We build industrial robots and sell them through dealers, who install them in press shops and panel lines. They need a floor-standing six-axis robot arm that reaches across a conveyor and moves steel panels.

1. Payload 150 kg including the gripper, centred 300 mm ahead of the tool flange. Reach 3.20 m from the waist axis to the wrist centre.
2. Travel and speed: waist ±170°, 100°/s; shoulder −65° to +85°, 90°/s; elbow −180° to +70°, 90°/s; forearm roll ±300°, 170°/s; wrist bend ±130°, 120°/s; flange turn ±360°, 190°/s.
3. Tool flange to ISO 9409-1-160-11-M12.
4. Supply it with a vacuum gripper for flat panels up to 50 kg, the smallest 1.2 × 0.4 m, placed within ±1 mm. Air comes at 6 bar in two 12 mm hoses.
5. The robot must fit foundations already in the field: eight M24 threads on an 800 mm circle, 7.5° either side of each diagonal, with 16 mm locating pins on the same circle, at both ends of one diagonal.
6. It is delivered on a plinth that a fork truck can lift and that bolts to a concrete floor. Floor space at most 2.0 × 2.4 m; complete mass at most 2,600 kg.
7. Every axis must hold when power fails. One person at the robot must be able to free a single axis.
8. It runs from our cabinet: 400 V servo drives and 24 V, 2.8 kW on average. Cables plug in at the robot.
9. Indoors, 5 to 50 °C, with dust and oil mist.
10. Any motor can be changed without taking the arm apart.
11. No sharp edges where hands reach.
12. 1,200 a year. We are a foundry and machine shop. We can't grind gear teeth after hardening, and we have no station for deburring by hand.

**Design reasoning**

**1. What a stretched arm asks of each joint**

The payload weighs 150 × 9.81 = 1,472 N. Links of 320 mm (waist to shoulder), 1,280 mm and √(200² + 1,592.5²) = 1,605 mm reach 320 + 1,280 × sin 85° + 1,605 = 3,200 mm, as the lower arm stops at 85°. The flange lies 200 mm beyond the wrist centre.

- Bend and roll: 1,472 N × 0.5 m = 736 N m, plus a little for the wrist itself.
- Elbow: 1,472 N × 2.10 m = 3,090 N m, plus an estimated 1,800 N m for the upper arm: about 4,900 N m.
- Shoulder: an estimated 12.7 kN m with everything level.
- Waist: no weight, but an estimated 4,300 kg m² to swing.

**2. One lower arm, on the right**

An arm with two cheeks would need a second shoulder bearing, and its left cheek would have to pass round the shoulder motor. I hang a single box-section arm on the right, on the main bearings of the shoulder reducer. The motor then lies on the axis from the left, and the boards sit in a closed box below it. The price is twist, so arm and tower are closed iron boxes.

**3. Springs carry the shoulder**

The shoulder motor stalls at 28 N m × 257 = 7.2 kN m, so it can't hold 12.7 kN m alone. A counterweight 0.5 m behind the axis would need about 1.7 t. I use a balancer: four nested steel springs, 57 N/mm together, pull an eye 232 mm from the axis. At 85° they give 36.5 kN × 0.224 m = 8.2 kN m. The drive keeps an estimated 5.5 kN m at worst, against 5.7 rated.

**4. Two kinds of gearing**

| Axis | Ratio | Rated / peak, N m |
|---|---|---|
| Waist | 208 | 4,900 / 11,400 |
| Shoulder | 257 | 5,700 / 16,000 |
| Elbow | 245 | 4,900 / 11,000 |
| Roll | 128.6 | 1,135 / 2,600 |
| Bend | 150 | 1,135 / 2,600 |
| Turn | 105 | 570 / 1,400 |

Waist, shoulder, elbow and turn get bought cycloidal reducers with their own main bearings. Roll and bend have three spur stages of our own, with the same two intermediate shafts in both. They leave the roll axis free for the wrist cables and let the bend motor lie 305 mm behind its axis.

We can't grind the flanks, so each mesh has at least 0.04 modules of backlash to absorb run-out. At the last roll mesh that is 0.12 mm on a 135 mm radius; with the earlier stages, roll has about 3.7 arcmin of play and bend 4.8.

**5. A hollow forearm, light beyond the elbow**

The elbow has no torque to spare, so forearm and extender are A356 castings. The roll shaft is ductile iron on taper bearings of 130 and 160 mm bore, about 360 mm apart. They carry roughly 12 and 15 kN at rest, against ratings of 200 and 280 kN.

The wrist fork and tilt housing are iron. Iron grows like the steel trunnions between them, so the bend bearings keep their preload from 5 to 50 °C.

**6. Cables through a waist that turns 340°**

A loop outside the base would sweep the plinth. The motor and signal cables rise through the hollow waist reducer instead, in two loose bundles held only at the base and at a ledge on the tower. About 550 mm lies along the axis: 170° / 0.55 m = 309° per metre. The power cables are rated at 360; the thinner control cables have no such rating and are to be tested. One harness serves all motors and plugs in at the rear of the base.

**7. Hoses that follow the roll axis**

Rolling 300° winds about 480 mm of hose round the forearm. A slack loop that long would hang in the cell. Above the elbow the hoses run round a sheave on a spring-drawn slider; 250 mm of travel pays out 500 mm. A fabric cover closes over it.

**8. Plinth and gripper**

In a hard stop the shoulder's peak torque, the balancer and the arm's weight tilt the plinth with about 16 + 8.2 + 2.4 = 27 kN m. It is therefore anchored through four feet with two M20 anchors each, reached by lifting the decks off. Box tubes take the forks. The 38.1 mm bed plate gives the M24 bolts 37.6 mm of thread.

The gripper beam is an aluminium extrusion whose two channels feed twelve cups: 12 × 265 = 3,180 N, against 490 N of panel.

A straight hose arm would meet the fork beyond 117° of bend. This one is cranked: it leaves the flange along the bend axis and turns toward its hose clamp only 30 mm outside the wrist cover. At 130° it passes the cheek by about 20 mm.

**Making, at 1,200 a year**

- Base, frame, lower arm, elbow and balancer housings, fork and tilt housing: ductile iron, sand-cast with draft on cores, then milled. Heavy places are placed where a riser or chill reaches them.
- Forearm, extender, gear covers and wrist cover: A356, sand-cast.
- Edges where milled faces run out into cast curves: broken in the milling machine by a spring-loaded deburring cutter, whose spring takes up the scatter of the castings.
- Gears: 16MnCr5, turned, hobbed and case-hardened; only seats are ground.
- Trunnions, pins and tool flange: 42CrMo4, turned.
- Plinth: S235, cut, sawn and welded; the bed's four seats are ground afterwards in one holding.
- Lids and plates: laser-cut, their edges broken by machine or tumbling.
- Balancer springs: coiled, ground, shot-peened and preset.
- Bought: motors with brake and resolver, reducers, bearings, seals, polyurethane dampers, connectors, cups, ejector, and the batteries, fuse and charger of the release box.

**Assembly**

1. Weld the plinth. Join base, waist reducer and frame, and bolt them to the bed.
2. Fit the shoulder reducer, lower arm and first two motors.
3. Build the elbow housing on the bench: reducer, roll shaft, then the gear train meshed in a jig and lowered as one. Preload the intermediate shafts through the cover.
4. Add the upper arm, its motors, forearm, extender and finished wrist.
5. Close the balancer in a press. Four jack screws hold the piston while the eye is pinned.
6. Lay the harness plugs first, through two-part clamps; fit boards, covers, hoses and gripper; fill with oil.

**Check against the brief**

1. Reach: met, 3,200 mm, with nothing to spare. Payload: to be tested. The elbow holds about 4,900 N m at a rating of 4,900, so it has no margin, and the shoulder's 5.5 kN m of 5.7 is an estimate. Sum both from weighed parts before release; if over, enlarge that axis's reducer or motor.
2. Speeds: met; no motor exceeds its rated speed, the shoulder's coming closest at 15 × 257 = 3,855 of 4,000 rpm. Travel: met for the bare arm; waist, shoulder and elbow stops lie about 2° beyond. Missed with the supplied gripper: its hose arm clears the fork at 130° of bend with the flange at zero, but the hose loop isn't worked out beyond 117°, and the flange turns freely only up to 90° of bend. Before release, the loop's 1,880 mm must be led so that they clear fork and beam at 130°. The 1.1 m beam would still bar a full turn there: does the buyer need one? Roll, bend and turn have no dampers; the controller ends their travel.
3. Flange: met, eleven M12 threads and a 12 mm pin hole on 160 mm.
4. Panels: met for holding force when level (3,180 / 50 − 9.8 = 54 m/s² to spare), and the cups span 1,060 × 216 mm. Upright, oily sheet hangs by friction: work that out before release, and change the cups if it slips. Air: met, by two 12 mm inlets and a 10 bar regulator. Placing within ±1 mm: to be tested. Roll and bend play alone give about ±0.4 mm at the load.
5. Foundation: met, eight 28 mm holes and 16 mm pin holes on 800 mm.
6. Floor space: met, 1.72 × 2.16 m over the decks. Mass: 2,020 kg is specified, but a sum over the pieces comes nearer 2,300 kg; weigh the first one. Both are inside the limit. The plinth has fork tubes and holes for eight floor anchors; the lift itself is to be tested.
7. Holding: met. The shoulder brake holds 60 × 257 = 15.4 kN m against 12.7 without springs, the elbow's 14.7 against 4.9, roll's and bend's at least 2.4 against about 0.8; waist and turn bear no weight. Six buttons free one axis each from the cabinet's standing 24 V. Freeing: met. That supply can fail too, with someone perhaps pinned, so a release box with a 24 V battery comes with every robot. With the cabinet dead, one person pulls its power plug at the robot and pushes in the box's, which is live on contacts 31 and 32 only; the buttons then work, and returning power can't move the arm. A freed shoulder, elbow, roll or bend axis can drop, so sling what it carries first; a warning plate for this isn't in the model yet and must be added before release. Two 12 V gel batteries of 7 A h, in series behind a 6 A fuse in the box, feed one brake's 1.2 A for at most 7 / 1.2 = 5.8 hours when new. A charger keeps them full from a wall socket, and the dealer hangs the box within reach of the connector plate.
8. Cabinet: voltages (400 V motors, 24 V brakes) and plugs met; average power to be tested.
9. Temperature, dust and oil mist: to be tested. The lids of the dry rooms have gaskets, and the turning joints have seals.
10. Motors: met, each on four screws, bend and turn behind covers. The brake leaves with its motor, so the axis must be propped first.
11. Edges: met. Milling alone would leave up to 0.5 m of square edge on each of the frame, base, lower arm, elbow housing and roll gear cover, where machined faces run out into cast curves. The spring-loaded deburring cutter follows these edges in the milling machine: 5 × 0.5 = 2.5 m at most, which at an assumed 1 m a minute costs 2.5 minutes a robot, or 50 hours a year.
12. Gear teeth: met, no flank is ground. Volume: to be tested. With no station for deburring by hand, the milling machine breaks the edges of need 11.

One more miss: the balancer springs reach an estimated 750 to 860 MPa and at 85° stay only 22 mm clear of solid, where handbooks ask for about 70 to 85 mm in springs that work in cycles. They and their housing must become longer, with a fatigue sum, before release; then their life must be tested. The model still has the present hose loop and these springs; it draws the edges of need 11 square and leaves out the release box.

design.py (build123d, millimetres) builds the pieces and their assembly, and ends with product, the parts list, where each made piece names the folder of its shop programs. Its other words: bodies: what moves as one, the first standing still; joins: how the copies of a body hold; joints: a tree, each at 0 in the pose drawn; loops: pins that close a linkage; couples: gears, screws, belts and cables; springs: their two ends; order: each copy with the way it comes from, and how far; show: about six seconds of the product at work; stands: false if it is held, hung or bolted down; mounted: what a wall, door or bench holds; yearly: how many are made in a year; spec: the ratings, loads, sizes and flows of such a product; drives: what moves each axis; tools: tool points with their payload; harnesses: wires and cables with their ends, holds and runs, cut to length; tolerances: datums, sizes and fits that matter, by piece. Part 1 of 6:

FILE: design.py
"""Six-axis industrial robot, 150 kg at 3.20 m, on its plinth, with dress pack and vacuum gripper."""

import math
from bisect import bisect
from collections import namedtuple
from functools import cache
from itertools import accumulate

from build123d import *


# Links are drawn with x forward, y to the robot's left and z up.
WAYS = {"+X": (1, 0, 0), "-X": (-1, 0, 0), "+Y": (0, 1, 0), "-Y": (0, -1, 0), "+Z": (0, 0, 1), "-Z": (0, 0, -1)}
# A hole starts at its place and runs down; sink is the (diameter, height) of a counterbore or spot face above it. Its kind is clear, tap, ream, or pin (reamed to its floor).
Holes = namedtuple("Holes", "places d depth kind through sink pitch", defaults=("clear", False, None, None))
# A round seat under its place. Within "cored" the blank is free already; "above" is what stands over the mouth.
Seat = namedtuple("Seat", "places d depth cored above lead island", defaults=(0, 0, 0.8, 0))
# A flat face within a belt round circles (u, v, radius); "entry" is a spot where the blank is open; "broken": its outer edge is chamfered.
Facing = namedtuple("Facing", "way level circles entry band broken", defaults=(None, False))
# A round piece: steps (diameter, from, to) outside and in the bore, the chamfer of its edges, and the depth of a seal's lead-in cone at either end.
Round = namedtuple("Round", "outside bore edge leads", defaults=((), 0.5, (0, 0)))
# A circlip's groove in a bore, from its place upward.
Groove = namedtuple("Groove", "places d width bore")
Gear = namedtuple("Gear", "module teeth z0 z1 shift angle backlash", defaults=(0, 20, 0.1))
Spring = namedtuple("Spring", "d wire coils free floor seat")
Key = namedtuple("Key", "width height length sunk room seat z")
Motor = namedtuple("Motor", "side corner length circle screw flange pilot shaft reach bore rotor stack outlet sockets", defaults=((23, 17),))
Reducer = namedtuple("Reducer", "d length spigot seat flange nose bore ball circle screw angles tapped out_circle out_screw out_count crank pins")


def spot(way, level, u, v):
    """The point at level along an axis, and at u, v on the other two."""
    return {"X": (level, u, v), "Y": (u, level, v), "Z": (u, v, level)}[way[1]]


def facing(point, way, across=None):
    return Plane(point, across or ((0, 1, 0) if abs(way[0]) > 0.99 else (1, 0, 0) if abs(way[0]) < 1e-9 else None), way).location


def on(way, level, points=((0, 0),)):
    return [facing(spot(way, level, *p), WAYS[way]) for p in points]


def polar(radius, angle, centre=(0, 0)):
    return centre[0] + radius * math.cos(math.radians(angle)), centre[1] + radius * math.sin(math.radians(angle))


def ring(d, count, start=0, centre=(0, 0)):
    return [polar(d / 2, start + 360 * k / count, centre) for k in range(count)]


def radial(radius, angle, z):
    """A place on a round face about the z axis, looking outward."""
    return facing((*polar(radius, angle), z), (*polar(1, angle), 0), WAYS["+Z"])


def pad(u0, u1, v0, v1, r):
    """The corner circles of a rounded rectangle."""
    return [(u1 - r, v0 + r, r), (u1 - r, v1 - r, r), (u0 + r, v1 - r, r), (u0 + r, v0 + r, r)]


def square(centre, side, r):
    return pad(centre[0] - side / 2, centre[0] + side / 2, centre[1] - side / 2, centre[1] + side / 2, r)


def ridged_pad(half_u, half_v, r):
    """A rounded rectangle whose sides across v have draft from a parting on u = 0."""
    corners = pad(-half_u, half_u, 1 - half_v, half_v - 1, r)
    return [*corners[:2], (0, half_v - r, r), *corners[2:], (0, r - half_v, r)]


def grown(circles, by):
    return [(u, v, r + by) for u, v, r in circles]


def wraps(circles):
    """For a belt laid anticlockwise round circles: the angles at which it meets and leaves each."""
    leaves = [math.degrees(math.atan2(b[1] - a[1], b[0] - a[0]) - math.acos((a[2] - b[2]) / math.dist(a[:2], b[:2]))) for a, b in zip(circles, circles[1:] + circles[:1])]
    return [(leaves[k - 1], leaves[k - 1] + (leaves[k] - leaves[k - 1]) % 360) for k in range(len(circles))]


def belt(circles, way="+Z", level=0):
    arcs = [[spot(way, level, *polar(c[2], a, c)) for a in (a0, (a0 + a1) / 2, a1)] for c, (a0, a1) in zip(circles, wraps(circles))]
    return Wire([e for arc, after in zip(arcs, arcs[1:] + arcs[:1]) for e in (Edge.make_three_point_arc(*arc), Edge.make_line(arc[2], after[0]))])


def along(circles, count, start=0.0):
    """Points evenly spaced on a belt."""
    line = belt(circles)
    return [(round(p.X, 1), round(p.Y, 1)) for p in (line.position_at((k + start) / count) for k in range(count))]


def centres(a, b):
    return a.module * (a.teeth + b.teeth) / 2


def tip(gear):
    return gear.module * (gear.teeth + 2 + 2 * gear.shift)


def blank(gear):
    return tip(gear), gear.z0, gear.z1


def thinned(*gears):
    return [gear._replace(backlash=BACKLASH * gear.module) for gear in gears]


def cage_room(seat, cored=0):
    """The recess in the floor of a taper roller bearing's seat; it also lets a puller behind the cup."""
    return Seat([place * Pos(0, 0, -seat.depth) for place in seat.places], *CAGE_ROOM[round(seat.d)], cored, lead=0)


def dowel_hole(way, level, at):
    return Holes(on(way, level, [at]), COLLAR_DOWEL[0], COLLAR_DOWEL[1] / 2 + 1, "pin")


def shaft_seats(way, level, shafts, deeper=0):
    """Seats for the cups of the slow and the fast shaft."""
    return [Seat(on(way, level, [at]), d - SNUG, width + deeper, above=1) for at, (_, d, width) in zip(shafts, (SLOW_BEARING, FAST_BEARING))]


# ---------------------------------------------------------------- axes and pose
SHOULDER = (320, 780)
LOWER_ARM, ELBOW_RISE, FOREARM, FLANGE_REACH = 1280, 200, 1592.5, 200
POSE = (0, 12, 14.5, 0, 63.5, 0)
RANGES = ((-170, 170), (-65, 85), (-180, 70), (-300, 300), (-130, 130), (-360, 360))
OVERRUN = 2  # degrees from the end of a range to its damper

# ---------------------------------------------------------------- general
STOCK = 3  # on cast faces that are machined
EDGE_BREAK = 0.5  # the chamfer on cut edges that a hand meets
PLAY = 0.12  # between a spigot and its seat
TIGHT, SHRUNK, TUBE_TIGHT = 0.04, 0.06, 0.09  # interference of pinions and fast wheels, of slow wheels, of thin tubes
SNUG = 0.02  # interference of bearing rings and pins
PILOT_PLAY = 0.02  # between an output gear and the ground seat that centres it
LEAD_ANGLE = 25  # of the cone that leads a shaft into its seal, DIN 3760
SHIM = 0.5  # picked at assembly to preload the main bearings of axes 4 and 5
CORD, GROOVE = 3, (4, 2.3)  # O-rings; width and depth of their grooves
GASKET_T, GASKET_GAP = 1, 0.8
# Modules off each tooth of the wrist trains: a mesh has 0.04 modules of backlash, which bears 0.11 to 0.13 of centre error and run-out together.
BACKLASH = 0.02
# Each axis has a reamed hole in both of its links; the mastering gauge enters the pair only at zero.
GAUGE_D, GAUGE_DEPTH, WRIST_GAUGE_D = 8, 10, 6
PITCH = {3: 0.5, 4: 0.7, 6: 1, 8: 1.25, 10: 1.5, 12: 1.75, 16: 2, 24: 3}
HEAD = {3: 5.5, 4: 7, 6: 10, 8: 13, 10: 16, 12: 18, 16: 24}  # ISO 4762
HEX_KEY = {3: 2.5, 4: 3, 6: 5, 8: 6, 10: 8, 12: 10, 16: 14}
CLEAR = {3: 3.2, 4: 4.5, 6: 6.6, 8: 9, 10: 11, 12: 13.5, 16: 17.5, 24: 28}
PLUG_PITCH, PLUG_L = 1.5, 10  # DIN 906 M12 x 1.5
G_QUARTER, G_PITCH = 13.157, 1.337  # ISO 228 G1/4
STUD = 13  # the M8 stud of every cable clamp
DAMPER_D, DAMPER_H, DAMPER_THREAD, DAMPER_STUD = 60, 20, 10, 10  # changed after a crash
DAMPER = Round([(DAMPER_THREAD, -DAMPER_STUD, 0), (DAMPER_D, 0, DAMPER_H)], edge=1)
BASE_CLAMP, HARNESS_CLAMP, HARNESS_POST, BRANCH_CLAMP, AXIS_CLAMP = (37, 45), (31, 45), (29, 135), (19, 35), (18, 82)  # bore, height of its centre
POWER_LEAD_CLAMP, SIGNAL_LEAD_CLAMP, PAIR_CLAMP = (6, 31), (9, 31), (28, 45)
HOSE_CLAMP, HOSE_POST, CONDUIT_CLAMP, HOSE_MAST, HOSE_GUIDE = (24, 24), (24, 90), (38, 40), (38, 175), (30, 22)

# ---------------------------------------------------------------- motors and reducers, inner sizes
MOTOR_THREAD = 26  # depth tapped for the screws of motors 1 to 3
MAIN_MOTOR = Motor(174, 26, 290, 200, 12, 18, 130, 38, 51, 22, 92, 130, "side", (40, 17))
ROLL_MOTOR = Motor(130, 28, 290, 140, 8, 14, 95, 38, 21, 22, 68, 130, "side")
BEND_MOTOR = ROLL_MOTOR._replace(length=185, stack=75, outlet="end")
TURN_MOTOR = Motor(100, 14, 165, 115, 6, 10, 80, 24, 21, 14, 54, 70, "lead")
SOCKET_BOSS, SOCKET_BACK, END_SOCKET, SOCKETS_Y = 14, 35, (36, 16), (-18, 18)  # a power socket and a signal socket, side by side
PINION_TEETH, ROLL_PINION_TEETH, TURN_PINION_TEETH = Gear(1.5, 18, 0, 21), Gear(1.5, 27, 0, 21), Gear(1, 18, 0, 21)
PINION = Round([(MAIN_MOTOR.bore + TIGHT, -36, 0), (tip(PINION_TEETH), 0, 21)])
ROLL_PINION = Round([(ROLL_MOTOR.bore + TIGHT, -36, 0), (tip(ROLL_PINION_TEETH), 0, 21)])
TURN_PINION = Round([(TURN_MOTOR.bore + 0.03, -26, 0), (tip(TURN_PINION_TEETH), 0, 21)])
REDUCER_2 = Reducer(380, 130, 316, 10, 112, 350, 300, 20, 340, 16, range(-60, 201, 20), True, 256, 16, 16, Gear(1.5, 72, 3, 19), 64)
REDUCER_3 = Reducer(300, 120, 240, 62, 100, 250, 216, 14, 274, 12, tuple(22.5 * k for k in range(16)), False, 176, 16, 12, Gear(1.5, 61, 3, 19), 72)
REDUCER_6 = Reducer(170, 80, 124, 30, 56, 130, 104, 9, 150, 8, range(15, 360, 30), False, 76, 10, 8, Gear(1, 36, 3, 19), 52)
CARRIER_PILOT = 5
RING_STEP, RING_BACK = 5, 5.5  # an O-ring's bore, over a motor's pilot or under a reducer's spigot; from the reducer's flange to its ring

# ---------------------------------------------------------------- plinth
PLINTH_H, PLINTH_X, PLINTH_HALF = 260, (-1030, 630), 1030
WEB_T, BED_PLATE, BED_T, DECK_T = 9.53, 38.1, 37.6, 4.76  # the bed's four seats are ground level within 0.2 after welding
BED_HALF, DECK_X, DECK_W = 372, (-1030, 690), 710
WEBS_X = (PLINTH_X[0], PLINTH_X[1] - WEB_T)
RIB_X, PLINTH_FOOT_Y, PLINTH_FOOT_L, PLINTH_FOOT_T = 280, 490, 200, 19.05
FLOOR_ANCHORS = [(-40, -60), (-40, 60)]  # for M20 anchors, reached with the decks lifted off
FORK_TUBE, FORK_X, FORK_Z = (228.6, 127, 6.35, 12), (-815, 415), -160  # width, height, wall, corner
FORK_LIP = 1  # the sides cover the tubes' sawn ends by this much
PLINTH_NOTCH, PLINTH_NOTCHES_X = (30, 25), range(-900, -379, 260)  # in the top edge of each side, to lift the deck by

# ---------------------------------------------------------------- base
FOOT_H, BODY_H, NECK_H, NECK_D = 40, 114, 205, 472
FOOT = [(sx * x, sy * y, 30) for sx, sy in ((1, 1), (-1, 1), (-1, -1), (1, -1)) for x, y in ((347, 290), (307, 330))[::sx * sy]]
BASE_BODY = [(sx * x, sy * y, 25) for sx, sy in ((1, 1), (-1, 1), (-1, -1), (1, -1)) for x, y in ((318, 168), (168, 318))[::sx * sy]]
BASE_WALL, BASE_RIBS, SOLE, TUNNEL_H = 16, 20, 3, 128
BOX_REAR, BOX_FRONT, BOX_HALF, BOX_H, SHEET_T = -624, -388, 245, 172, 3.04
BOX = pad(BOX_REAR - 20, BOX_FRONT, -BOX_HALF, BOX_HALF, 14)
BOX_MOUTH = pad(BOX_REAR + 14, BOX_FRONT - 20, 22 - BOX_HALF, BOX_HALF - 22, 6)
LID = pad(-665, BOX_FRONT - 3, -255, 255, 30)
ANCHOR_CIRCLE = 800
ANCHOR_ANGLES = [corner + side for corner in (45, 135, 225, 315) for side in (-7.5, 7.5)]
ANCHORS = [polar(ANCHOR_CIRCLE / 2, a) for a in ANCHOR_ANGLES]
GUIDES, GUIDE_D, GUIDE_PIN = ring(ANCHOR_CIRCLE, 4, 45), 16, (12, 15.8, 70)  # a pin's shank, head and length
BED_CUTS = [Holes(on("+Z", BED_T, ANCHORS), 24, BED_T, "tap", True), Holes(on("+Z", BED_T, GUIDES[::2]), GUIDE_PIN[0], BED_T, "ream", True)]
BED_SEAT_W, BED_EDGE_BREAK = 184, 2 * EDGE_BREAK  # half of the chamfer is left where the seats are ground
BED_SEATS = [Facing("+Z", BED_T, square(at, BED_SEAT_W, 0.1), None) for at in GUIDES]
STOP_R, STOP_PIN_D = 335, 45
STOP_PIN = Round([(STOP_PIN_D - PLAY, -50, 0), (STOP_PIN_D + 5, 0, 95)], edge=1)
STOP_SCREW = (10, 25)
STOP_TAP = Holes(on("+Y", (STOP_PIN_D - PLAY) / 2 + STOP_SCREW[1], [(-STOP_R, 185)]), *STOP_SCREW, "tap", True)
WAIST_SPIGOT, WAIST_CARRIER, WAIST_BORE, WAIST_LOW, WAIST_TOP = 390, 430, 120, 150, 310  # reducer 1
WAIST_CASE_SCREWS = ring(430, 16, 11.25)
WAIST_CARRIER_SCREWS = [polar(148, 190 + 19.5 * k) for k in range(16)]
WAIST_REAR_SCREWS = [polar(197, a) for a in (113, 167, 178, 206, 217, 228)]  # from above, beside the gears and where the balancer lifts the frame
WAIST_PILOT = 10
WAIST_PINS = 52
ANCHOR_HOLES = Holes(on("+Z", FOOT_H - 2, ANCHORS), CLEAR[24], FOOT_H - 2, through=True, sink=(48, 4))
GUIDE_HOLES = Holes(on("+Z", FOOT_H, GUIDES), GUIDE_D, FOOT_H - SOLE, "ream", True)
WAIST_CASE_HOLES = Holes(on("-Z", 166, WAIST_CASE_SCREWS), CLEAR[16], NECK_H - 166, through=True, sink=(27, 4))
WAIST_CASE_TAPS = Holes(on("-Z", NECK_H, WAIST_CASE_SCREWS), 16, 34, "tap")
WAIST_CARRIER_HOLES = Holes(on("-Z", 194, WAIST_CARRIER_SCREWS), CLEAR[16], WAIST_TOP - 194, through=True, sink=(26, 45))
WAIST_REAR_TAPS = Holes(on("+Z", WAIST_TOP, WAIST_REAR_SCREWS), 16, 31, "tap")
WAIST_SIDE_PLUG = Holes([radial(NECK_D / 2 - 1, 157.5, 224)], 12, 13, "tap", pitch=PLUG_PITCH)
WAIST_DRAIN = Holes(on("-Z", WAIST_LOW, [(0, -185)]), 10, 8, "tap", pitch=1)  # a hose leads to the outlet in the base's wall
DRAIN_TAP = Holes(on("-Y", -343, [(0, 66)]), 16, 21, "tap", True, pitch=PLUG_PITCH)
BASE_STOP_TAP = Holes(on("+Z", 176, [polar(285, 81)]), 12, 20, "tap")  # for an extra stop
BASE_GAUGE = Holes(on("+Z", 193, [(STOP_R, 0)]), GAUGE_D, GAUGE_DEPTH, "ream", sink=(20, 3))
LID_SCREWS = [(x, y) for x in (-595, -510, -425) for y in (-232, 232)] + [(x, y) for x in (-617, -400) for y in (-125, 0, 125)]
PANEL_SCREWS = [(y, z) for y in (-210, -70, 70, 210) for z in (33, 157)] + [(-210, 95), (210, 95)]
PANEL_WINDOW = pad(-195, 195, 46, 145, 12)
PANEL_FACE = Facing("-X", BOX_REAR, pad(-BOX_HALF - 15, BOX_HALF + 15, -10, BOX_H + 10, 5), None)
LID_TAPS = Holes(on("+Z", BOX_H, LID_SCREWS), 6, 15, "tap")
PANEL_TAPS = Holes(on("-X", BOX_REAR, PANEL_SCREWS), 6, 14, "tap", True)
BASE_CLAMP_TAPS = Holes(on("+Z", 24, [(-435, -25), (-435, 35)]), 8, 21, "tap", True)
EARTH_TAP = Holes(on("+Z", 24, [(-520, -160)]), 6, 13, "tap")
BASE_SOLES = [Facing("-Z", 0, [(*polar(r, a), 32) for r in (385, 420)], polar(485, a)) for a in ANCHOR_ANGLES]
BASE_TOP = [
    Facing("+Z", NECK_H, [(0, 0, 248)], (0, 0), 60, broken=True),
    Facing("+Z", NECK_H, [(-STOP_R, 0, 54)], (-STOP_R, 90)),
    Facing("+Z", BOX_H, pad(BOX_REAR - 25, BOX_FRONT + 2, -BOX_HALF - 30, BOX_HALF + 30, 32), (-510, 0), 60),
    Seat(on("+Z", NECK_H), WAIST_SPIGOT, 43, WAIST_SPIGOT - 2 * STOCK),
    Seat(on("+Z", NECK_H, [(-STOP_R, 0)]), STOP_PIN_D, 52, STOP_PIN_D - 2 * STOCK),
    LID_TAPS, BASE_GAUGE,
]
BASE_CUTS = [*BASE_SOLES, *BASE_TOP, PANEL_FACE, ANCHOR_HOLES, GUIDE_HOLES, WAIST_CASE_HOLES, PANEL_TAPS, BASE_CLAMP_TAPS, STOP_TAP, EARTH_TAP, DRAIN_TAP, BASE_STOP_TAP]
PANEL = pad(-232, 232, 12, 168, 8)
POWER_SOCKET, SIGNAL_SOCKET, BUS_SOCKET, AIR_INLETS = (-70, 90), (-165, 90), (150, 110), [(30, 75), (85, 75)]
PANEL_PORTS = [Holes(on("+Z", SHEET_T, [SIGNAL_SOCKET, BUS_SOCKET, *AIR_INLETS]), 20, SHEET_T, "tap", True, pitch=1)]
POWER_SOCKET_SCREWS, POWER_CUT_OUT = [(u, v) for u in (-51.5, 51.5) for v in (-16, 16)], (82, 35)  # bulkhead housing size 16 B, EN 175301-801
EARTH_BAR, EARTH_BAR_AT, EARTH_BAR_SCREWS = (120, 14, 14), (POWER_SOCKET[0], 131), [(-72, 0), (72, 0)]  # on the bare inside of the connector plate
TUBE_SEAL = (WAIST_BORE - 0.2, 140, 12)  # a static seal, as tube and frame turn together
CABLE_TUBE = Round([(127, 142, WAIST_LOW), (WAIST_BORE + TUBE_TIGHT, WAIST_LOW, 200), (WAIST_BORE - 0.2, 202, 345)], [(110, 142, 345)], 1, (0, 2.8))

# ---------------------------------------------------------------- balancer: z along the rod from the trunnions, inside
PIVOT, BALANCER_Y = (-349, 638), -194
EYE_PIN = (-47, -227)  # along and ahead of the lower arm
BALANCER_D, BALANCER_BORE, BALANCER_REAR, BALANCER_FRONT, BALANCER_NOSE, NOSE_INSIDE = 326, 306, -160, 368, 345, 318
BAND_RELIEF = 3  # the bore follows the trunnions' band, so that the wall stays even
NOSE_R, BALANCER_CROWN = 80, BALANCER_FRONT + 6  # the rim of the recess for the guide sleeve
TRUNNION_D, TRUNNION_ROOT, TRUNNION_END = 50, 171, 198
END_FLANGE_D, END_FLANGE_FLATS, END_FLANGE_T, END_PLATE_T = 392, 334, 34, 19.05
END_SCREWS = [polar(179, middle + a) for middle in (0, 180) for a in (-52, -26, 0, 26, 52)]
SLEEVE_SCREWS, CAP_SCREWS, PISTON_SCREWS = ring(114, 6), ring(146, 4, 45), ring(36, 4)
END_TAPS = Holes(on("-Z", BALANCER_REAR, END_SCREWS), 12, END_FLANGE_T, "tap", True)
SLEEVE_TAPS = Holes(on("+Z", BALANCER_NOSE, SLEEVE_SCREWS), 8, 17, "tap")
BALANCER_LIFT_TAP = Holes(on("-X", -182, [(0, -20)]), 12, 18, "tap")  # for a lifting eye
BALANCER_CUTS = [
    Facing("-Z", BALANCER_REAR, [(0, 0, 204)], (0, 0), 60),
    Seat(on("+Z", BALANCER_NOSE + STOCK), 149, STOCK, 100 - 2 * STOCK, lead=0),
    Seat(on("+Z", BALANCER_NOSE), 100, BALANCER_NOSE - NOSE_INSIDE + 2, 100 - 2 * STOCK),
    *[Seat(on(way, side * (TRUNNION_END + STOCK)), 70, STOCK, lead=0) for way, side in (("+Y", 1), ("-Y", -1))],
    *[Seat(on(way, side * TRUNNION_END), 96, TRUNNION_END - TRUNNION_ROOT, island=TRUNNION_D + SNUG) for way, side in (("+Y", 1), ("-Y", -1))],
    END_TAPS, SLEEVE_TAPS, BALANCER_LIFT_TAP,
]
END_PLATE_HOLES = Holes(on("+Z", 8, END_SCREWS), CLEAR[12], 8, through=True, sink=(20, END_PLATE_T - 8))
CAP_TAPS = Holes(on("+Z", END_PLATE_T, CAP_SCREWS), 6, END_PLATE_T, "tap", True)
JACK_TAPS = Holes(on("+Z", END_PLATE_T, ring(130, 4)), 12, END_PLATE_T, "tap", True)  # four screws push the piston forward while the eye is pinned
REAR_CAP = Round([(170, 0, 6), (120, 6, 8), (84, 14, 15)])
CAP_HOLES = Holes(on("+Z", 6, CAP_SCREWS), CLEAR[6], 6, through=True)
ROD_D, BUSH_D, BUSH_L = 60, 65, 40
ROD_WIPER = (ROD_D, 70, 7)
GUIDE_SLEEVE = Round([(84, 172, 285), (100 - PLAY, 300, BALANCER_NOSE), (145, BALANCER_NOSE, 355)], [(62, 172, 207), (BUSH_D, 207, 347), (70, 347, 355)])
SLEEVE_HOLES = Holes(on("+Z", 355, SLEEVE_SCREWS), CLEAR[8], 10, through=True)
EYE_D, EYE_W, EYE_NECK = 114, 50, 93  # eye, rod and piston are measured from the eye's centre
ROD_END, ROD_THREAD, ROD_PITCH = -567, 34, 2  # the eye is set with thread lock
ROD = Round([(ROD_D - 0.06, ROD_END, -EYE_NECK), (24, -EYE_NECK, ROD_THREAD - EYE_NECK)], edge=1.5)
ROD_RELIEF = (21, 4)
ROD_TAPS = Holes(on("-Z", ROD_END, PISTON_SCREWS), 12, 24, "tap")
PISTON_BACK, PISTON_RECESS = ROD_END - 42, ROD_END - 29
# 57 N/mm together: 22 kN upright, 36.5 kN at 85 degrees. Each stands on a step of the housing's floor and of the piston, and the next step centres it.
# Peeled bar, wound right and left hand in turn, shot-peened and preset: the shear stress swings by 310 to 360 MPa over the whole stroke, and by 190 to 220 MPa from upright to 60 degrees.
PISTON_RIM, PISTON_STEP = PISTON_BACK + 12, 4
SPRINGS = OUTER_SPRING, MIDDLE_SPRING, INNER_SPRING, CORE_SPRING = [Spring(*sizes, PISTON_RIM + k * PISTON_STEP) for k, sizes in enumerate((
    (297, 24, 7.25, 930, 352), (241, 20, 8.75, 890, 348), (193, 16, 10, 805, 330), (153, 12.5, 12.5, 735, 324)))]
SPRING_BORES = [s.d - 2 * s.wire for s in SPRINGS]
PISTON = Round([(297, PISTON_BACK, PISTON_RIM), *[(bore - 2, s.seat, s.seat + PISTON_STEP) for s, bore in zip(SPRINGS, SPRING_BORES)], (100, CORE_SPRING.seat + PISTON_STEP, ROD_END + 3)],
               [(60, PISTON_BACK, PISTON_RECESS), (12, PISTON_RECESS, ROD_END), (ROD_D, ROD_END, ROD_END + 3)], 0.8)
PISTON_HOLES = Holes(on("-Z", PISTON_RECESS, PISTON_SCREWS), CLEAR[12], ROD_END - PISTON_RECESS, through=True)
EYE_AT = polar(EYE_PIN[1], -POSE[1], polar(EYE_PIN[0], 90 - POSE[1], SHOULDER))
BALANCER_SPAN = math.dist(PIVOT, EYE_AT)
EYE_BEARING, CRADLE_BEARING = (50, 90, 28), (50, 110, 27)
EYE_TAP = Holes(on("-X", -EYE_NECK), 24, ROD_THREAD + 3, "tap", pitch=ROD_PITCH)
EYE_CIRCLIP_T, EYE_GROOVE = 3, Groove(on("+Z", EYE_BEARING[2] / 2), 93.5, 3.15, EYE_BEARING[1])  # DIN 472
EYE_CUTS = [Seat(on("+Z", EYE_W / 2), EYE_BEARING[1] - SNUG, (EYE_W + EYE_BEARING[2]) / 2, 78), EYE_GROOVE, Facing("-X", -EYE_NECK, [(-15, 0, 32), (15, 0, 32)], (70, 0)), EYE_TAP]
EYE_SHAFT_END = BALANCER_Y + EYE_BEARING[2] / 2 - 0.5
EYE_SHAFT = Round([(66, -294, -285), (EYE_BEARING[0] + SNUG, -285, EYE_SHAFT_END)], [(CLEAR[12], -294, EYE_SHAFT_END)], 1)
EYE_WASHER_T = 18
EYE_WASHER = Round([(62, 0, EYE_WASHER_T)], edge=1)
EYE_WASHER_TAP = Holes(on("+Z", EYE_WASHER_T), 12, EYE_WASHER_T, "tap", True)
EAR_T, EAR_R, EAR_H, EAR_FOOT = 48, 72, 168, 92  # an ear is drawn round its bearing, its inner face on z = 0
EAR_SCREWS_X = (-65, 0, 65)
EAR_TAPS = Holes(on("-Y", -EAR_H, [(x, -EAR_T / 2) for x in EAR_SCREWS_X]), 16, 34, "tap")
EAR_MAST_TAP = Holes(on("+Y", EAR_R - 0.7, [(0, -EAR_T / 2 - 11)]), 8, STUD + 2, "tap")
EAR_FIXTURE_TAPS = Holes(on("+Z", 0, [(-45, -105), (45, -105)]), 10, EAR_T, "tap", True)  # for the milling fixture
EAR_PLAY = 0.03  # 110 G7: only the inner ring is pressed on, and the closed ear slides over the outer ring
EAR_CUTS = [Seat(on("+Z", 0), CRADLE_BEARING[1] + EAR_PLAY, CRADLE_BEARING[2], 90), Facing("-Y", -EAR_H, [(-100, -EAR_T / 2, 32), (100, -EAR_T / 2, 32)], (135, -EAR_T / 2)), EAR_TAPS, EAR_MAST_TAP, EAR_FIXTURE_TAPS]

# ---------------------------------------------------------------- frame
DECK_Z, SADDLE_Z, SADDLE_R = 360, PIVOT[1] - EAR_H, (140, 100)  # seats of motor 1 and of the balancer's ears; radii of the saddle
SKIRT_Z, FRAME_PARTING, SADDLE_WEB = 255, 322, -280
TURNTABLE = [(0, WAIST_TOP - WAIST_PILOT), (239, WAIST_TOP - WAIST_PILOT), (242, SKIRT_Z), (258, SKIRT_Z), (260, 329), (240, 344), (195, 354), (0, 354)]
MOTOR_1_ANGLE = 140
MOTOR_1_AT = polar(165, MOTOR_1_ANGLE)
TRANSFER_ANGLE = 280  # from motor 1 to the reducer's transfer gear
TRANSFER_AT = polar(centres(PINION_TEETH, REDUCER_2.crank), TRANSFER_ANGLE, MOTOR_1_AT)
OUTRIGGER = [(-340, -63, 30), (-340, -325, 30), (-275, -325, 30), (-85, -180, 32), (-190, -20, 32)]
OUTRIGGER_RIBS, RIB_T, RIB_TOP = [((-280, -36), (-100, -66)), ((-280, -330), (-20, -135))], 30, 448  # from the saddle to the turntable
RING_R, RING_Y, RECESS_R, MOTOR_2_Y, REDUCER_2_Y = 212, (-26, 100), 188, 30, -20
TOWER = [(*SHOULDER, RING_R), (119, 354, 30), (245, 356, 32)]
TOWER_ROOM, TOWER_WALL = [(128, 385, 20), (240, 385, 26), (430, 650, 16), (137, 650, 16)], 18  # a closed box, walled off from the boards
BOARD_BOX, BOARD_BOX_Y = [(335, 640, 30), (150, 640, 30), (150, 376, 30), (220, 386, 40), (335, 475, 30)], 200
BOX_COVE, GUSSET_Y = 10, (168, 196)  # the fillet between box and tower; the faces of the gusset
BOX_POCKET = [(328, 633, 9), (222, 635, 7), (275, 608, 9), (328, 602, 9)]  # cores out the box where it stands in the motor's recess
BOARD_COVER_SCREWS = along(grown(BOARD_BOX, -8), 8, 0.15)
CABLE_PORT, PORT_D, BOX_PORT_D = (200, 535), 70, 90  # into the tower from the right, and on into the board box
GROMMET = Round([(PORT_D + 2, -18, 0), (84, 0, 4)], [(24, -18, 4)], 1)  # drawn without its slit
LEAD_PORT_X, LEAD_PORTS_AT = 114, [(134, 430), (134, 490)]
LEAD_PORTS = Holes(on("-X", LEAD_PORT_X, LEAD_PORTS_AT), 32, 24, through=True)  # they pass the signal plugs of motors 1 and 2
LEAD_GROMMET = Round([(LEAD_PORTS.d + 1, -22, 0), (40, 0, 6), (22, 6, 24)], [(11, -22, 24)], 1)  # drawn without its slit
DAMPER_2_R, DAMPER_2_Y, STOP_LUG_HALF = 232, -82, 25
STOP_LUG_END = DAMPER_2_Y + DAMPER_D / 2 + 3
# A damper's block runs on over the shoulder ring, and a buttress stiffens it just past the stop lug's end. Both are drawn from the damper's centre, across the ring and outward
DAMPER_BLOCK, DAMPER_BLOCK_T = [(-20, -30, 12), (155, -30, 12), (88, 19, 12), (-20, 19, 12)], 36
DAMPER_BUTTRESS, DAMPER_BUTTRESS_T = [(52, -22, 12), (148, -22, 12), (86, 17, 12), (52, 17, 12)], 20
DAMPERS_2 = [Pos(SHOULDER[0], DAMPER_2_Y, SHOULDER[1]) * Rot(0, end + side * OVERRUN, 0) * facing((side * (STOP_LUG_HALF + DAMPER_H), 0, DAMPER_2_R), (-side, 0, 0)) for end, side in zip(RANGES[1], (-1, 1))]
EARS_Y = [BALANCER_Y + side * (TRUNNION_ROOT + EAR_T / 2) for side in (1, -1)]
FRAME_CLAMP_AT = (190, -270)
MOTOR_1_SEAT = [(*polar(82, MOTOR_1_ANGLE + 45 + 90 * k, MOTOR_1_AT), 46) for k in range(4)]
FRAME_WAIST_TAPS = Holes(on("-Z", WAIST_TOP, WAIST_CARRIER_SCREWS), 16, 28, "tap")
EAR_HOLES = Holes(on("-Z", SADDLE_Z - 50, [(PIVOT[0] + x, y) for y in EARS_Y for x in EAR_SCREWS_X]), CLEAR[16], 50, through=True, sink=(27, 60))
REDUCER_2_HOLES = Holes(on("+Y", MOTOR_2_Y, [polar(REDUCER_2.circle / 2, a, SHOULDER) for a in REDUCER_2.angles]), CLEAR[16], 60, through=True, sink=(27, 5))
FRAME_PLUGS = Holes(on("+Y", MOTOR_2_Y + STOCK, [polar(140, a, SHOULDER) for a in (-55, 90, 180)]), 12, 47, "tap", True, pitch=PLUG_PITCH)  # drain, filler and level
WAIST_PLUGS = Holes(on("+Z", 354, [(30, 90), (30, -90)]), 12, 40, "tap", True, pitch=PLUG_PITCH)  # filler; vent and dipstick
WAIST_REAR_HOLES = Holes(on("+Z", 342, WAIST_REAR_SCREWS), CLEAR[16], 342 - WAIST_TOP, through=True, sink=(27, 23))
FRAME_STOP_TAP = Holes([radial(259, 75, 284)], 12, 20, "tap", True)  # for an extra stop
GUSSET_TAPS = Holes(on("+Y", 196, [(95, 470), (70, 400), (100, 400)]), 6, 12, "tap")  # for the user's brackets
SHOULDER_GAUGE_AT = polar(DAMPER_2_R, 90, SHOULDER)
FRAME_GAUGES = [Holes(on("-Z", 260, [(STOP_R, 0)]), GAUGE_D, 88, "ream", True), Holes(on("-Y", -20, [SHOULDER_GAUGE_AT]), GAUGE_D, 30, "ream", True)]
FRAME_FIXTURE_TAPS = Holes(on("+Z", SADDLE_Z - SADDLE_R[1], [(-420, -135), (-420, -253)]) + on("+Z", 364, [(-228, -225)]), 10, 50, "tap", True)  # for the milling fixture
FRAME_CLAMP_TAP = Holes(on("+Z", 356, [FRAME_CLAMP_AT]), 8, STUD + 2, "tap")
POST_AT = (100, 30, 740)
POST_TAP = Holes([facing(POST_AT, WAYS["-X"])], 8, STUD + 2, "tap")
CLAMP_SEAT_W, CLAMP_SEAT_H, CLAMP_SEAT_RIM = 20, 30, 13
# A ledge on the tower carries the harness post and the clamp for the power cables of motors 1 and 2, which end the twist of axis 1, and on its end the clamp behind the harness's arch
LEDGE_X, LEDGE_Z, LEDGE_END, HARNESS_POST_Y, PAIR_Y = 98, 690, -40, 4, 36
PAIR_LEAN = 20  # from upright to the left, past the hose post
LEDGE_TAPS = POST_TAP._replace(places=on("-X", LEDGE_X, [(HARNESS_POST_Y, LEDGE_Z), (PAIR_Y, LEDGE_Z)]) + on("-Y", LEDGE_END, [(LEDGE_X + CLAMP_SEAT_W / 2, LEDGE_Z)]))
BOARD_BOX_FACE = Facing("+Y", BOARD_BOX_Y, grown(BOARD_BOX, 2), (240, 540), 60, broken=True)
BOARD_COVER_TAPS = Holes(on("+Y", BOARD_BOX_Y, BOARD_COVER_SCREWS), 6, 15, "tap")
DAMPER_2_TAPS = Holes(DAMPERS_2, DAMPER_THREAD, DAMPER_STUD + 2.5, "tap")
FRAME_CUTS = [
    Facing("-Z", WAIST_TOP, [(0, 0, WAIST_CARRIER / 2 - 2)], (0, 0), 80),
    Seat(on("-Z", WAIST_TOP - WAIST_PILOT), WAIST_CARRIER, WAIST_PILOT, WAIST_CARRIER - 2 * STOCK),
    Seat(on("-Z", 314), TUBE_SEAL[1], 24, 124, 1),
    FRAME_WAIST_TAPS, WAIST_REAR_HOLES, EAR_HOLES,
    Facing("+Z", DECK_Z, MOTOR_1_SEAT, MOTOR_1_AT, broken=True),
    *[Facing("+Z", SADDLE_Z, [(PIVOT[0] - 100, y, 32), (PIVOT[0] + 100, y, 32)], (PIVOT[0] + 135, y)) for y in EARS_Y],
    Seat(on("+Z", DECK_Z, [MOTOR_1_AT]), MAIN_MOTOR.pilot, 6, 70),
    Holes(on("+Z", DECK_Z, ring(MAIN_MOTOR.circle, 4, MOTOR_1_ANGLE + 45, MOTOR_1_AT)), MAIN_MOTOR.screw, MOTOR_THREAD, "tap"),
    FRAME_CLAMP_TAP,
    Facing("-Y", REDUCER_2_Y - REDUCER_2.seat, [(*SHOULDER, REDUCER_2.d / 2 + 4)], SHOULDER, 60),
    Seat(on("-Y", REDUCER_2_Y - REDUCER_2.seat, [SHOULDER]), REDUCER_2.spigot, REDUCER_2.seat + 1, REDUCER_2.spigot - 2 * STOCK),
    Facing("+Y", MOTOR_2_Y, square(SHOULDER, MAIN_MOTOR.side + 6, 32), SHOULDER),
    BOARD_BOX_FACE,
    Seat(on("+Y", MOTOR_2_Y, [SHOULDER]), MAIN_MOTOR.pilot, 6, 70),
    Holes(on("+Y", MOTOR_2_Y, ring(MAIN_MOTOR.circle, 4, 45, SHOULDER)), MAIN_MOTOR.screw, MOTOR_THREAD, "tap"),
    REDUCER_2_HOLES, BOARD_COVER_TAPS, FRAME_PLUGS, WAIST_PLUGS, FRAME_FIXTURE_TAPS, POST_TAP, LEDGE_TAPS, LEAD_PORTS, DAMPER_2_TAPS, FRAME_STOP_TAP, GUSSET_TAPS, *FRAME_GAUGES,
]

# ---------------------------------------------------------------- boards behind the cover
BOARD_COVER_T, BOARD_T, BOARD_CORNER, STANDOFF_H, STANDOFF_STUD = 4.76, 1.6, 3, 12, 4
BRAKE_BOARD, BRAKE_BOARD_AT = (76, 170), (186, 492)
MEASURING_BOARD, MEASURING_BOARD_AT = (100, 130), (286, 565)
STANDOFF_TAP = Holes(on("+Z", STANDOFF_H), 3, 7, "tap")
BRAKE_AMPS, MOTOR_AMPS = (1.2, 1.2, 1.2, 0.8, 0.8, 0.6), (19, 19, 19, 9, 5, 4)
BUTTON = Round([(13, 0, 9), (8, 9, 22)])
BUTTONS = [(0, 22 * (2.5 - k)) for k in range(6)]
GUARD, GUARD_T, GUARD_SCREWS = pad(-18, 18, -82, 82, 14), 6.35, [(0, -73), (0, 73)]
BATTERY, BATTERY_FOOT, BATTERY_AT, BATTERY_SCREWS = (52, 36, 30), 7.5, (186, 620), [(-33, 0), (33, 0)]
BOARD_HOLES = {size: [(sx * (size[0] / 2 - 6), sy * (size[1] / 2 - 6)) for sx in (-1, 1) for sy in rows] for size, rows in ((BRAKE_BOARD, (-1, 0, 1)), (MEASURING_BOARD, (-1, 1)))}
STANDOFFS = [(at[0] + u, at[1] + v) for size, at in ((BRAKE_BOARD, BRAKE_BOARD_AT), (MEASURING_BOARD, MEASURING_BOARD_AT)) for u, v in BOARD_HOLES[size]]
BOARD_COVER_M4 = Holes(on("+Z", BOARD_COVER_T, [(at[0] + u, at[1] + v) for at, spots in ((BRAKE_BOARD_AT, GUARD_SCREWS), (BATTERY_AT, BATTERY_SCREWS)) for u, v in spots]), 4, BOARD_COVER_T, "tap", True)
BOARD_COVER_CUTS = [BOARD_COVER_M4, Holes(on("+Z", BOARD_COVER_T, STANDOFFS), 3, BOARD_COVER_T, "tap", True)]

# ---------------------------------------------------------------- lower arm: x along it, y forward, z to the left
ARM_PARTING, ARM_WALL = -255, 12
ARM_ROWS = [(x, rear, front, outer, inner, (6, 4.5), ARM_PARTING) for x, rear, front, inner, outer in (
    (10, -160, 164, -158, -362), (150, -122, 204, -158, -360), (300, -62, 230, -162, -350), (500, -64, 216, -168, -340),
    (800, -102, 186, -176, -336), (1050, -140, 163, -184, -336), (1150, -147, 156, -186, -336), (1270, -143, 143, -186, -336))]
SHOULDER_HUB, ELBOW_HUB = (172, 152, -372), (150, 122, -346)  # radius, radius of the recess, its rim
SHOULDER_FACE, REDUCER_3_Y = REDUCER_2_Y - REDUCER_2.length, -60
ELBOW_FACE = REDUCER_3_Y - REDUCER_3.length
HUB_FLOOR = 30
HUBS = ((0, SHOULDER_HUB, SHOULDER_FACE, REDUCER_2), (LOWER_ARM, ELBOW_HUB, ELBOW_FACE, REDUCER_3))
ARM_WINDOWS, ARM_WINDOW = [(585, 66), (815, 48)], (96, 68)
EYE_LUG_R, EYE_LUG_Z = 46, (-226, -287)
HORN_R, HORN_ANGLE, HORN_D = 245, 53, 44  # the elbow's stop
DAMPERS_3 = [facing((p[0], p[1] - side * (HORN_D / 2 + DAMPER_H), ARM_PARTING), (0, side, 0)) for end, side in zip(RANGES[2], (-1, 1)) for p in [polar(HORN_R, HORN_ANGLE + end + side * OVERRUN, (LOWER_ARM, 0))]]
SHOULDER_HOLES = Holes(on("-Z", SHOULDER_FACE - HUB_FLOOR, ring(REDUCER_2.out_circle, REDUCER_2.out_count)), CLEAR[16], HUB_FLOOR, through=True, sink=(27, 4))
ELBOW_HOLES = Holes(on("-Z", ELBOW_FACE - HUB_FLOOR, ring(REDUCER_3.out_circle, REDUCER_3.out_count, 0, (LOWER_ARM, 0))), CLEAR[16], HUB_FLOOR, through=True, sink=(27, 4))
ARM_DRAINS = [Holes(on("+Z", face - 5, ring(70, 3, 0, (x, 0))), 8, HUB_FLOOR - 3, through=True) for x, face in ((0, SHOULDER_FACE), (LOWER_ARM, ELBOW_FACE))]
ARM_INNER_CLAMPS = [(270, 60, -333), (1040, 10, -318)]
ARM_INNER_TAPS = Holes([facing((x, y, z - 21), WAYS["-Z"]) for x, y, z in ARM_INNER_CLAMPS], 8, 21, "tap", True)
ARM_HOSE_TAPS = Holes([facing(p, WAYS["-Z"]) for p in ((540, 30, -343), (960, 0, -340))], 8, 18, "tap", True)
DAMPER_3_TAPS = Holes(DAMPERS_3, DAMPER_THREAD, DAMPER_STUD + 2.5, "tap")
ARM_USER_TAPS = Holes([Pos(*p) for p in ((770, -35, -169), (540, -10, -163), (470, -10, -162), (500, 140, -162))], 8, 9, "tap")  # for the user's brackets
ELBOW_GAUGE_ANGLE = 180 / len(REDUCER_3.angles)  # above the level, midway between two case screws of reducer 3
ARM_GAUGES = Holes(on("+Z", STOP_LUG_END, [(DAMPER_2_R, 0)]) + [Pos(LOWER_ARM, 0) * radial(ELBOW_HUB[0] - 2, 90 - ELBOW_GAUGE_ANGLE, ELBOW_FACE - 15)], GAUGE_D, GAUGE_DEPTH, "pin")
SHOULDER_END_CUTS = [
    Facing("+Z", SHOULDER_FACE, [(0, 0, REDUCER_2.bore / 2 - 3)], (0, 70), 60),
    Seat(on("+Z", SHOULDER_FACE + CARRIER_PILOT), REDUCER_2.bore - 1, CARRIER_PILOT, REDUCER_2.bore - 8),
    Seat(on("+Z", BALANCER_Y - EYE_BEARING[2] / 2 + STOCK, [EYE_PIN]), 72, STOCK, lead=0),
    Seat(on("+Z", BALANCER_Y - EYE_BEARING[2] / 2, [EYE_PIN]), EYE_BEARING[0], 83),
    Seat(on("-Z", EYE_LUG_Z[1], [EYE_PIN]), 70, 2, 44, 1, 0),
    SHOULDER_HOLES,
]
ELBOW_END_CUTS = [
    Facing("+Z", ELBOW_FACE, [(LOWER_ARM, 0, REDUCER_3.bore / 2 - 3)], (LOWER_ARM, 0), 60),
    Seat(on("+Z", ELBOW_FACE + CARRIER_PILOT, [(LOWER_ARM, 0)]), REDUCER_3.bore - 1, CARRIER_PILOT, REDUCER_3.bore - 8),
    ELBOW_HOLES,
]
ARM_CUTS = [*SHOULDER_END_CUTS, *ELBOW_END_CUTS, *ARM_DRAINS, ARM_INNER_TAPS, ARM_HOSE_TAPS, DAMPER_3_TAPS, ARM_USER_TAPS, ARM_GAUGES]

# ---------------------------------------------------------------- spur trains of axes 4 and 5: z from the floor of the gear case
CASE_FLOOR, CASE_DEPTH, CASE_RIM, COVER_FLANGE, COVER_WALL, SHAFT_SPAN, JOURNAL = 20, 54, 15, 10, 7, 83, 13
FAST_WHEEL_TEETH, FAST_PINION_TEETH = thinned(Gear(1.5, 90, 4, 18), Gear(2, 14, 54, 80, 0.3))
SLOW_WHEEL_TEETH, SLOW_PINION_TEETH = thinned(Gear(2, 84, 55, 79, -0.3), Gear(3, 14, 2, 53, 0.2, 25))
ROLL_GEAR_TEETH, BEND_GEAR_TEETH = thinned(Gear(3, 90, 3, 52, -0.2, 25), Gear(3, 70, 3, 52, -0.2, 25))
FAST_BEARING, SLOW_BEARING = (20, 42, 15), (25, 47, 15)
REAR_BEARING, FRONT_BEARING, FRONT_BEARING_X = (130, 180, 32), (160, 220, 38), 240
DRIVE_BEARING, DRIVE_BEARING_Y, SUPPORT_BEARING, SUPPORT_BEARING_Y = (100, 140, 25), -107, (80, 110, 20), 99
# ISO 355: bore and depth of the room that cone and cage need behind a cup, by the cup's diameter.
CAGE_ROOM = {42: (36, 3), 47: (40, 3), 110: (104, 4), 140: (131, 5), 180: (167, 6), 220: (204, 7)}

# A screw in the cover preloads each shaft's bearings through a disc; with it out, a dial gauge reaches the shaft through the disc's hole.
THRUST_T, THRUST_GAP, THRUST_HOLE, ADJUSTER_WALL = 8, 1, 6, 11
THRUST_BACK = SHAFT_SPAN + SLOW_BEARING[2] + THRUST_T
ADJUSTER_TOP = THRUST_BACK + THRUST_GAP + ADJUSTER_WALL
FAST_DISC, SLOW_DISC = (Round([(d - 0.2, 0, THRUST_T)], [(CAGE_ROOM[d][0], 0, CAGE_ROOM[d][1]), (THRUST_HOLE, CAGE_ROOM[d][1], THRUST_T)], 0.3) for _, d, _ in (FAST_BEARING, SLOW_BEARING))
ROLL_SHIM, BEND_SHIM = (130, 160), (80, 100)  # DIN 988
FAST_END, SLOW_END, FAST_SEAT, SLOW_SEAT = FAST_BEARING[0] + SNUG, SLOW_BEARING[0] + SNUG, 22, 30
FAST_SHAFT = Round([(FAST_END, -JOURNAL, 0), (FAST_SEAT + TIGHT, 0, 22), (24, 22, FAST_PINION_TEETH.z0), blank(FAST_PINION_TEETH), (24, FAST_PINION_TEETH.z1, SHAFT_SPAN), (FAST_END, SHAFT_SPAN, SHAFT_SPAN + JOURNAL)], edge=0.3)
SLOW_SHAFT = Round([(SLOW_END, -JOURNAL, 0), (33, 0, SLOW_PINION_TEETH.z0), blank(SLOW_PINION_TEETH), (35, SLOW_PINION_TEETH.z1, SLOW_WHEEL_TEETH.z0),
                    (SLOW_SEAT + SHRUNK, SLOW_WHEEL_TEETH.z0, SHAFT_SPAN), (SLOW_END, SHAFT_SPAN, SHAFT_SPAN + JOURNAL)])
FAST_WHEEL = Round([(34, 0, 4), blank(FAST_WHEEL_TEETH), (34, 18, 22)], [(FAST_SEAT, 0, 22)], 0.3)
SLOW_WHEEL = Round([blank(SLOW_WHEEL_TEETH), (42, SLOW_WHEEL_TEETH.z1, SHAFT_SPAN)], [(SLOW_SEAT, SLOW_WHEEL_TEETH.z0, SHAFT_SPAN)], 0.3)
SLOW_WHEEL_HOLES = Holes(on("+Z", SLOW_WHEEL_TEETH.z1, ring(106, 6, 30)), 38, SLOW_WHEEL_TEETH.z1 - SLOW_WHEEL_TEETH.z0, through=True)
FAST_KEY, SLOW_KEY = Key(6, 6, 14, 3.5, 2.8, FAST_SEAT, 11), Key(8, 7, 25, 4, 3.3, SLOW_SEAT, 69)  # DIN 6885 A
ROLL_GEAR_SCREWS, BEND_GEAR_CIRCLE = ring(110, 12), ring(72, 12)
BEND_GEAR_DOWELS = BEND_GEAR_CIRCLE[5::6]
BEND_GEAR_SCREWS = [p for p in BEND_GEAR_CIRCLE if p not in BEND_GEAR_DOWELS]
ROLL_HUB, ROLL_WEB = 5, 18  # the floor of the recess that centres the gear on the arm shaft, and the face under the screws
ROLL_GEAR = Round([(148, 0, 3), blank(ROLL_GEAR_TEETH)], [(REAR_BEARING[0] + SNUG + PILOT_PLAY, 0, ROLL_HUB), (92, ROLL_HUB, ROLL_WEB), (230, ROLL_WEB, ROLL_GEAR_TEETH.z1)], 0.3)
ROLL_GEAR_HOLES = Holes(on("+Z", ROLL_WEB, ROLL_GEAR_SCREWS), CLEAR[10], ROLL_WEB - ROLL_HUB, through=True)
BEND_HUB, BEND_WEB = 23, 34  # the face on the trunnion, and that under the screws
BEND_GEAR = Round([blank(BEND_GEAR_TEETH)], [(182, BEND_GEAR_TEETH.z0, 20), (DRIVE_BEARING[0] + SNUG + PILOT_PLAY, 20, BEND_HUB), (48, BEND_HUB, BEND_WEB), (182, BEND_WEB, BEND_GEAR_TEETH.z1)], 0.3)
BEND_GEAR_HOLES = Holes(on("+Z", BEND_WEB, BEND_GEAR_SCREWS), CLEAR[10], BEND_WEB - BEND_HUB, through=True)
BEND_DOWEL, BEND_DOWEL_SUNK = (12, 80), 16  # the holes of gear and trunnion are ground as a pair, and the tilt housing is reamed through them
DOWEL_PULLER = Holes(on("+Z", BEND_DOWEL[1]), 6, 12, "tap")  # ISO 8735
BEND_GEAR_DOWEL_HOLES = Holes(on("+Z", BEND_WEB, BEND_GEAR_DOWELS), BEND_DOWEL[0], BEND_WEB - BEND_HUB, "ream", True)
BEND_GEAR_WINDOWS = Holes(on("+Z", BEND_WEB, ring(150, 10)), 25, 14, through=True)  # they also take the puller

# ---------------------------------------------------------------- elbow housing: from axis 3; gear centres are (y, z)
MOTOR_3_Y, ROLL_FLOOR, BARREL_END = -10, -115, 300
HUB_BELLY = -60  # hub and web are widest here
ROLL_AT = (0, ELBOW_RISE)
ROLL_SLOW_AT = polar(centres(ROLL_GEAR_TEETH, SLOW_PINION_TEETH), -38, ROLL_AT)
ROLL_FAST_AT = polar(centres(SLOW_WHEEL_TEETH, FAST_PINION_TEETH), 31, ROLL_SLOW_AT)
ROLL_MOTOR_AT = polar(centres(FAST_WHEEL_TEETH, ROLL_PINION_TEETH), 92, ROLL_FAST_AT)
ROLL_SHAFTS = [ROLL_SLOW_AT, ROLL_FAST_AT]
ROLL_BOSS_D = 58  # on the front of the gear case, behind the cups of these shafts
ROLL_CASE = [(*ROLL_AT, 158), (*ROLL_SLOW_AT, 113), (*ROLL_FAST_AT, 90), (*ROLL_MOTOR_AT, 90)]
ROLL_CROWN = [(*ROLL_AT, 84), (60, 150, 30), (85, 180, 18), (85, 215, 18)]  # what the rear cover slopes up to
ROLL_SPLIT, ROLL_COVER_REAR, ROLL_COVER_RIM = ROLL_FLOOR - CASE_DEPTH, -252, -257
BARREL = [(0, -100), (107, -100), (107, 105), (134, 175), (134, BARREL_END + STOCK), (0, BARREL_END + STOCK)]
BARREL_ROOM = [(0, -120), (87, -120), (87, -86), (80, -86), (80, -68), (90, -58), (90, 110), (112, 180), (112, 215), (100, 225), (100, 243), (107, 243), (107, 310), (0, 310)]
FRONT_SEAL, SLEEVE_SEAL = (190, 220, 15), (90, 110, 12)
HOSE_PLATE_Y, HOSE_PLATE_T, HOSE_PLATE_SCREWS = 60, 6.35, [(-55, 335), (-5, 335), (45, 335)]
ROLL_COVER_SCREWS, ROLL_DOWELS = along(grown(ROLL_CASE, -7.5), 12), along(grown(ROLL_CASE, -7.5), 2, 0.25)
REDUCER_3_SEAT = REDUCER_3_Y - REDUCER_3.seat
ROLL_PLUGS = Holes(on("+X", ROLL_FLOOR + CASE_FLOOR - 2, [(112, 312), (195, 100), (110, 45)]), 12, CASE_FLOOR - 2, "tap", True, pitch=PLUG_PITCH)  # filler and level; the third closes a hole of the milling fixture for good
ROLL_DRAIN = Holes(on("-Z", ROLL_SLOW_AT[1] - ROLL_CASE[1][2] + 1, [(ROLL_FLOOR - 15, ROLL_SLOW_AT[0])]), 12, CASE_RIM + 1, "tap", True, pitch=PLUG_PITCH)  # the drain, under the case's lowest point
ELBOW_PLUGS = Holes(on("+Y", MOTOR_3_Y - 2, [(103, 0), (0, -103)]), 12, 44, "tap", True, pitch=PLUG_PITCH)
ELBOW_TOP_TAPS = Holes(on("+Z", ELBOW_RISE + 134, [(184, 0), (236, 0)]), 8, STUD + 2, "tap")
ELBOW_SIDE_TAPS = Holes([facing((ROLL_FLOOR, *polar(ROLL_CASE[3][2] - 1, a, ROLL_MOTOR_AT)), (0, *polar(1, a))) for a in (38, 75)], 8, 8, "tap")  # for the user's brackets
ROLL_MOTOR_TAPS = Holes(on("+X", ROLL_FLOOR + CASE_FLOOR, ring(ROLL_MOTOR.circle, 4, 45, ROLL_MOTOR_AT)), 8, 13, "tap")
ROLL_SHAFT_SEATS = shaft_seats("-X", ROLL_FLOOR, ROLL_SHAFTS)
ROLL_SEATS = [Seat(on("-X", ROLL_FLOOR, [ROLL_AT]), REAR_BEARING[1] - SNUG, REAR_BEARING[2] + SHIM, 156, 2), Seat(on("+X", BARREL_END, [ROLL_AT]), FRONT_BEARING[1] - SNUG, BARREL_END - FRONT_BEARING_X, 196)]
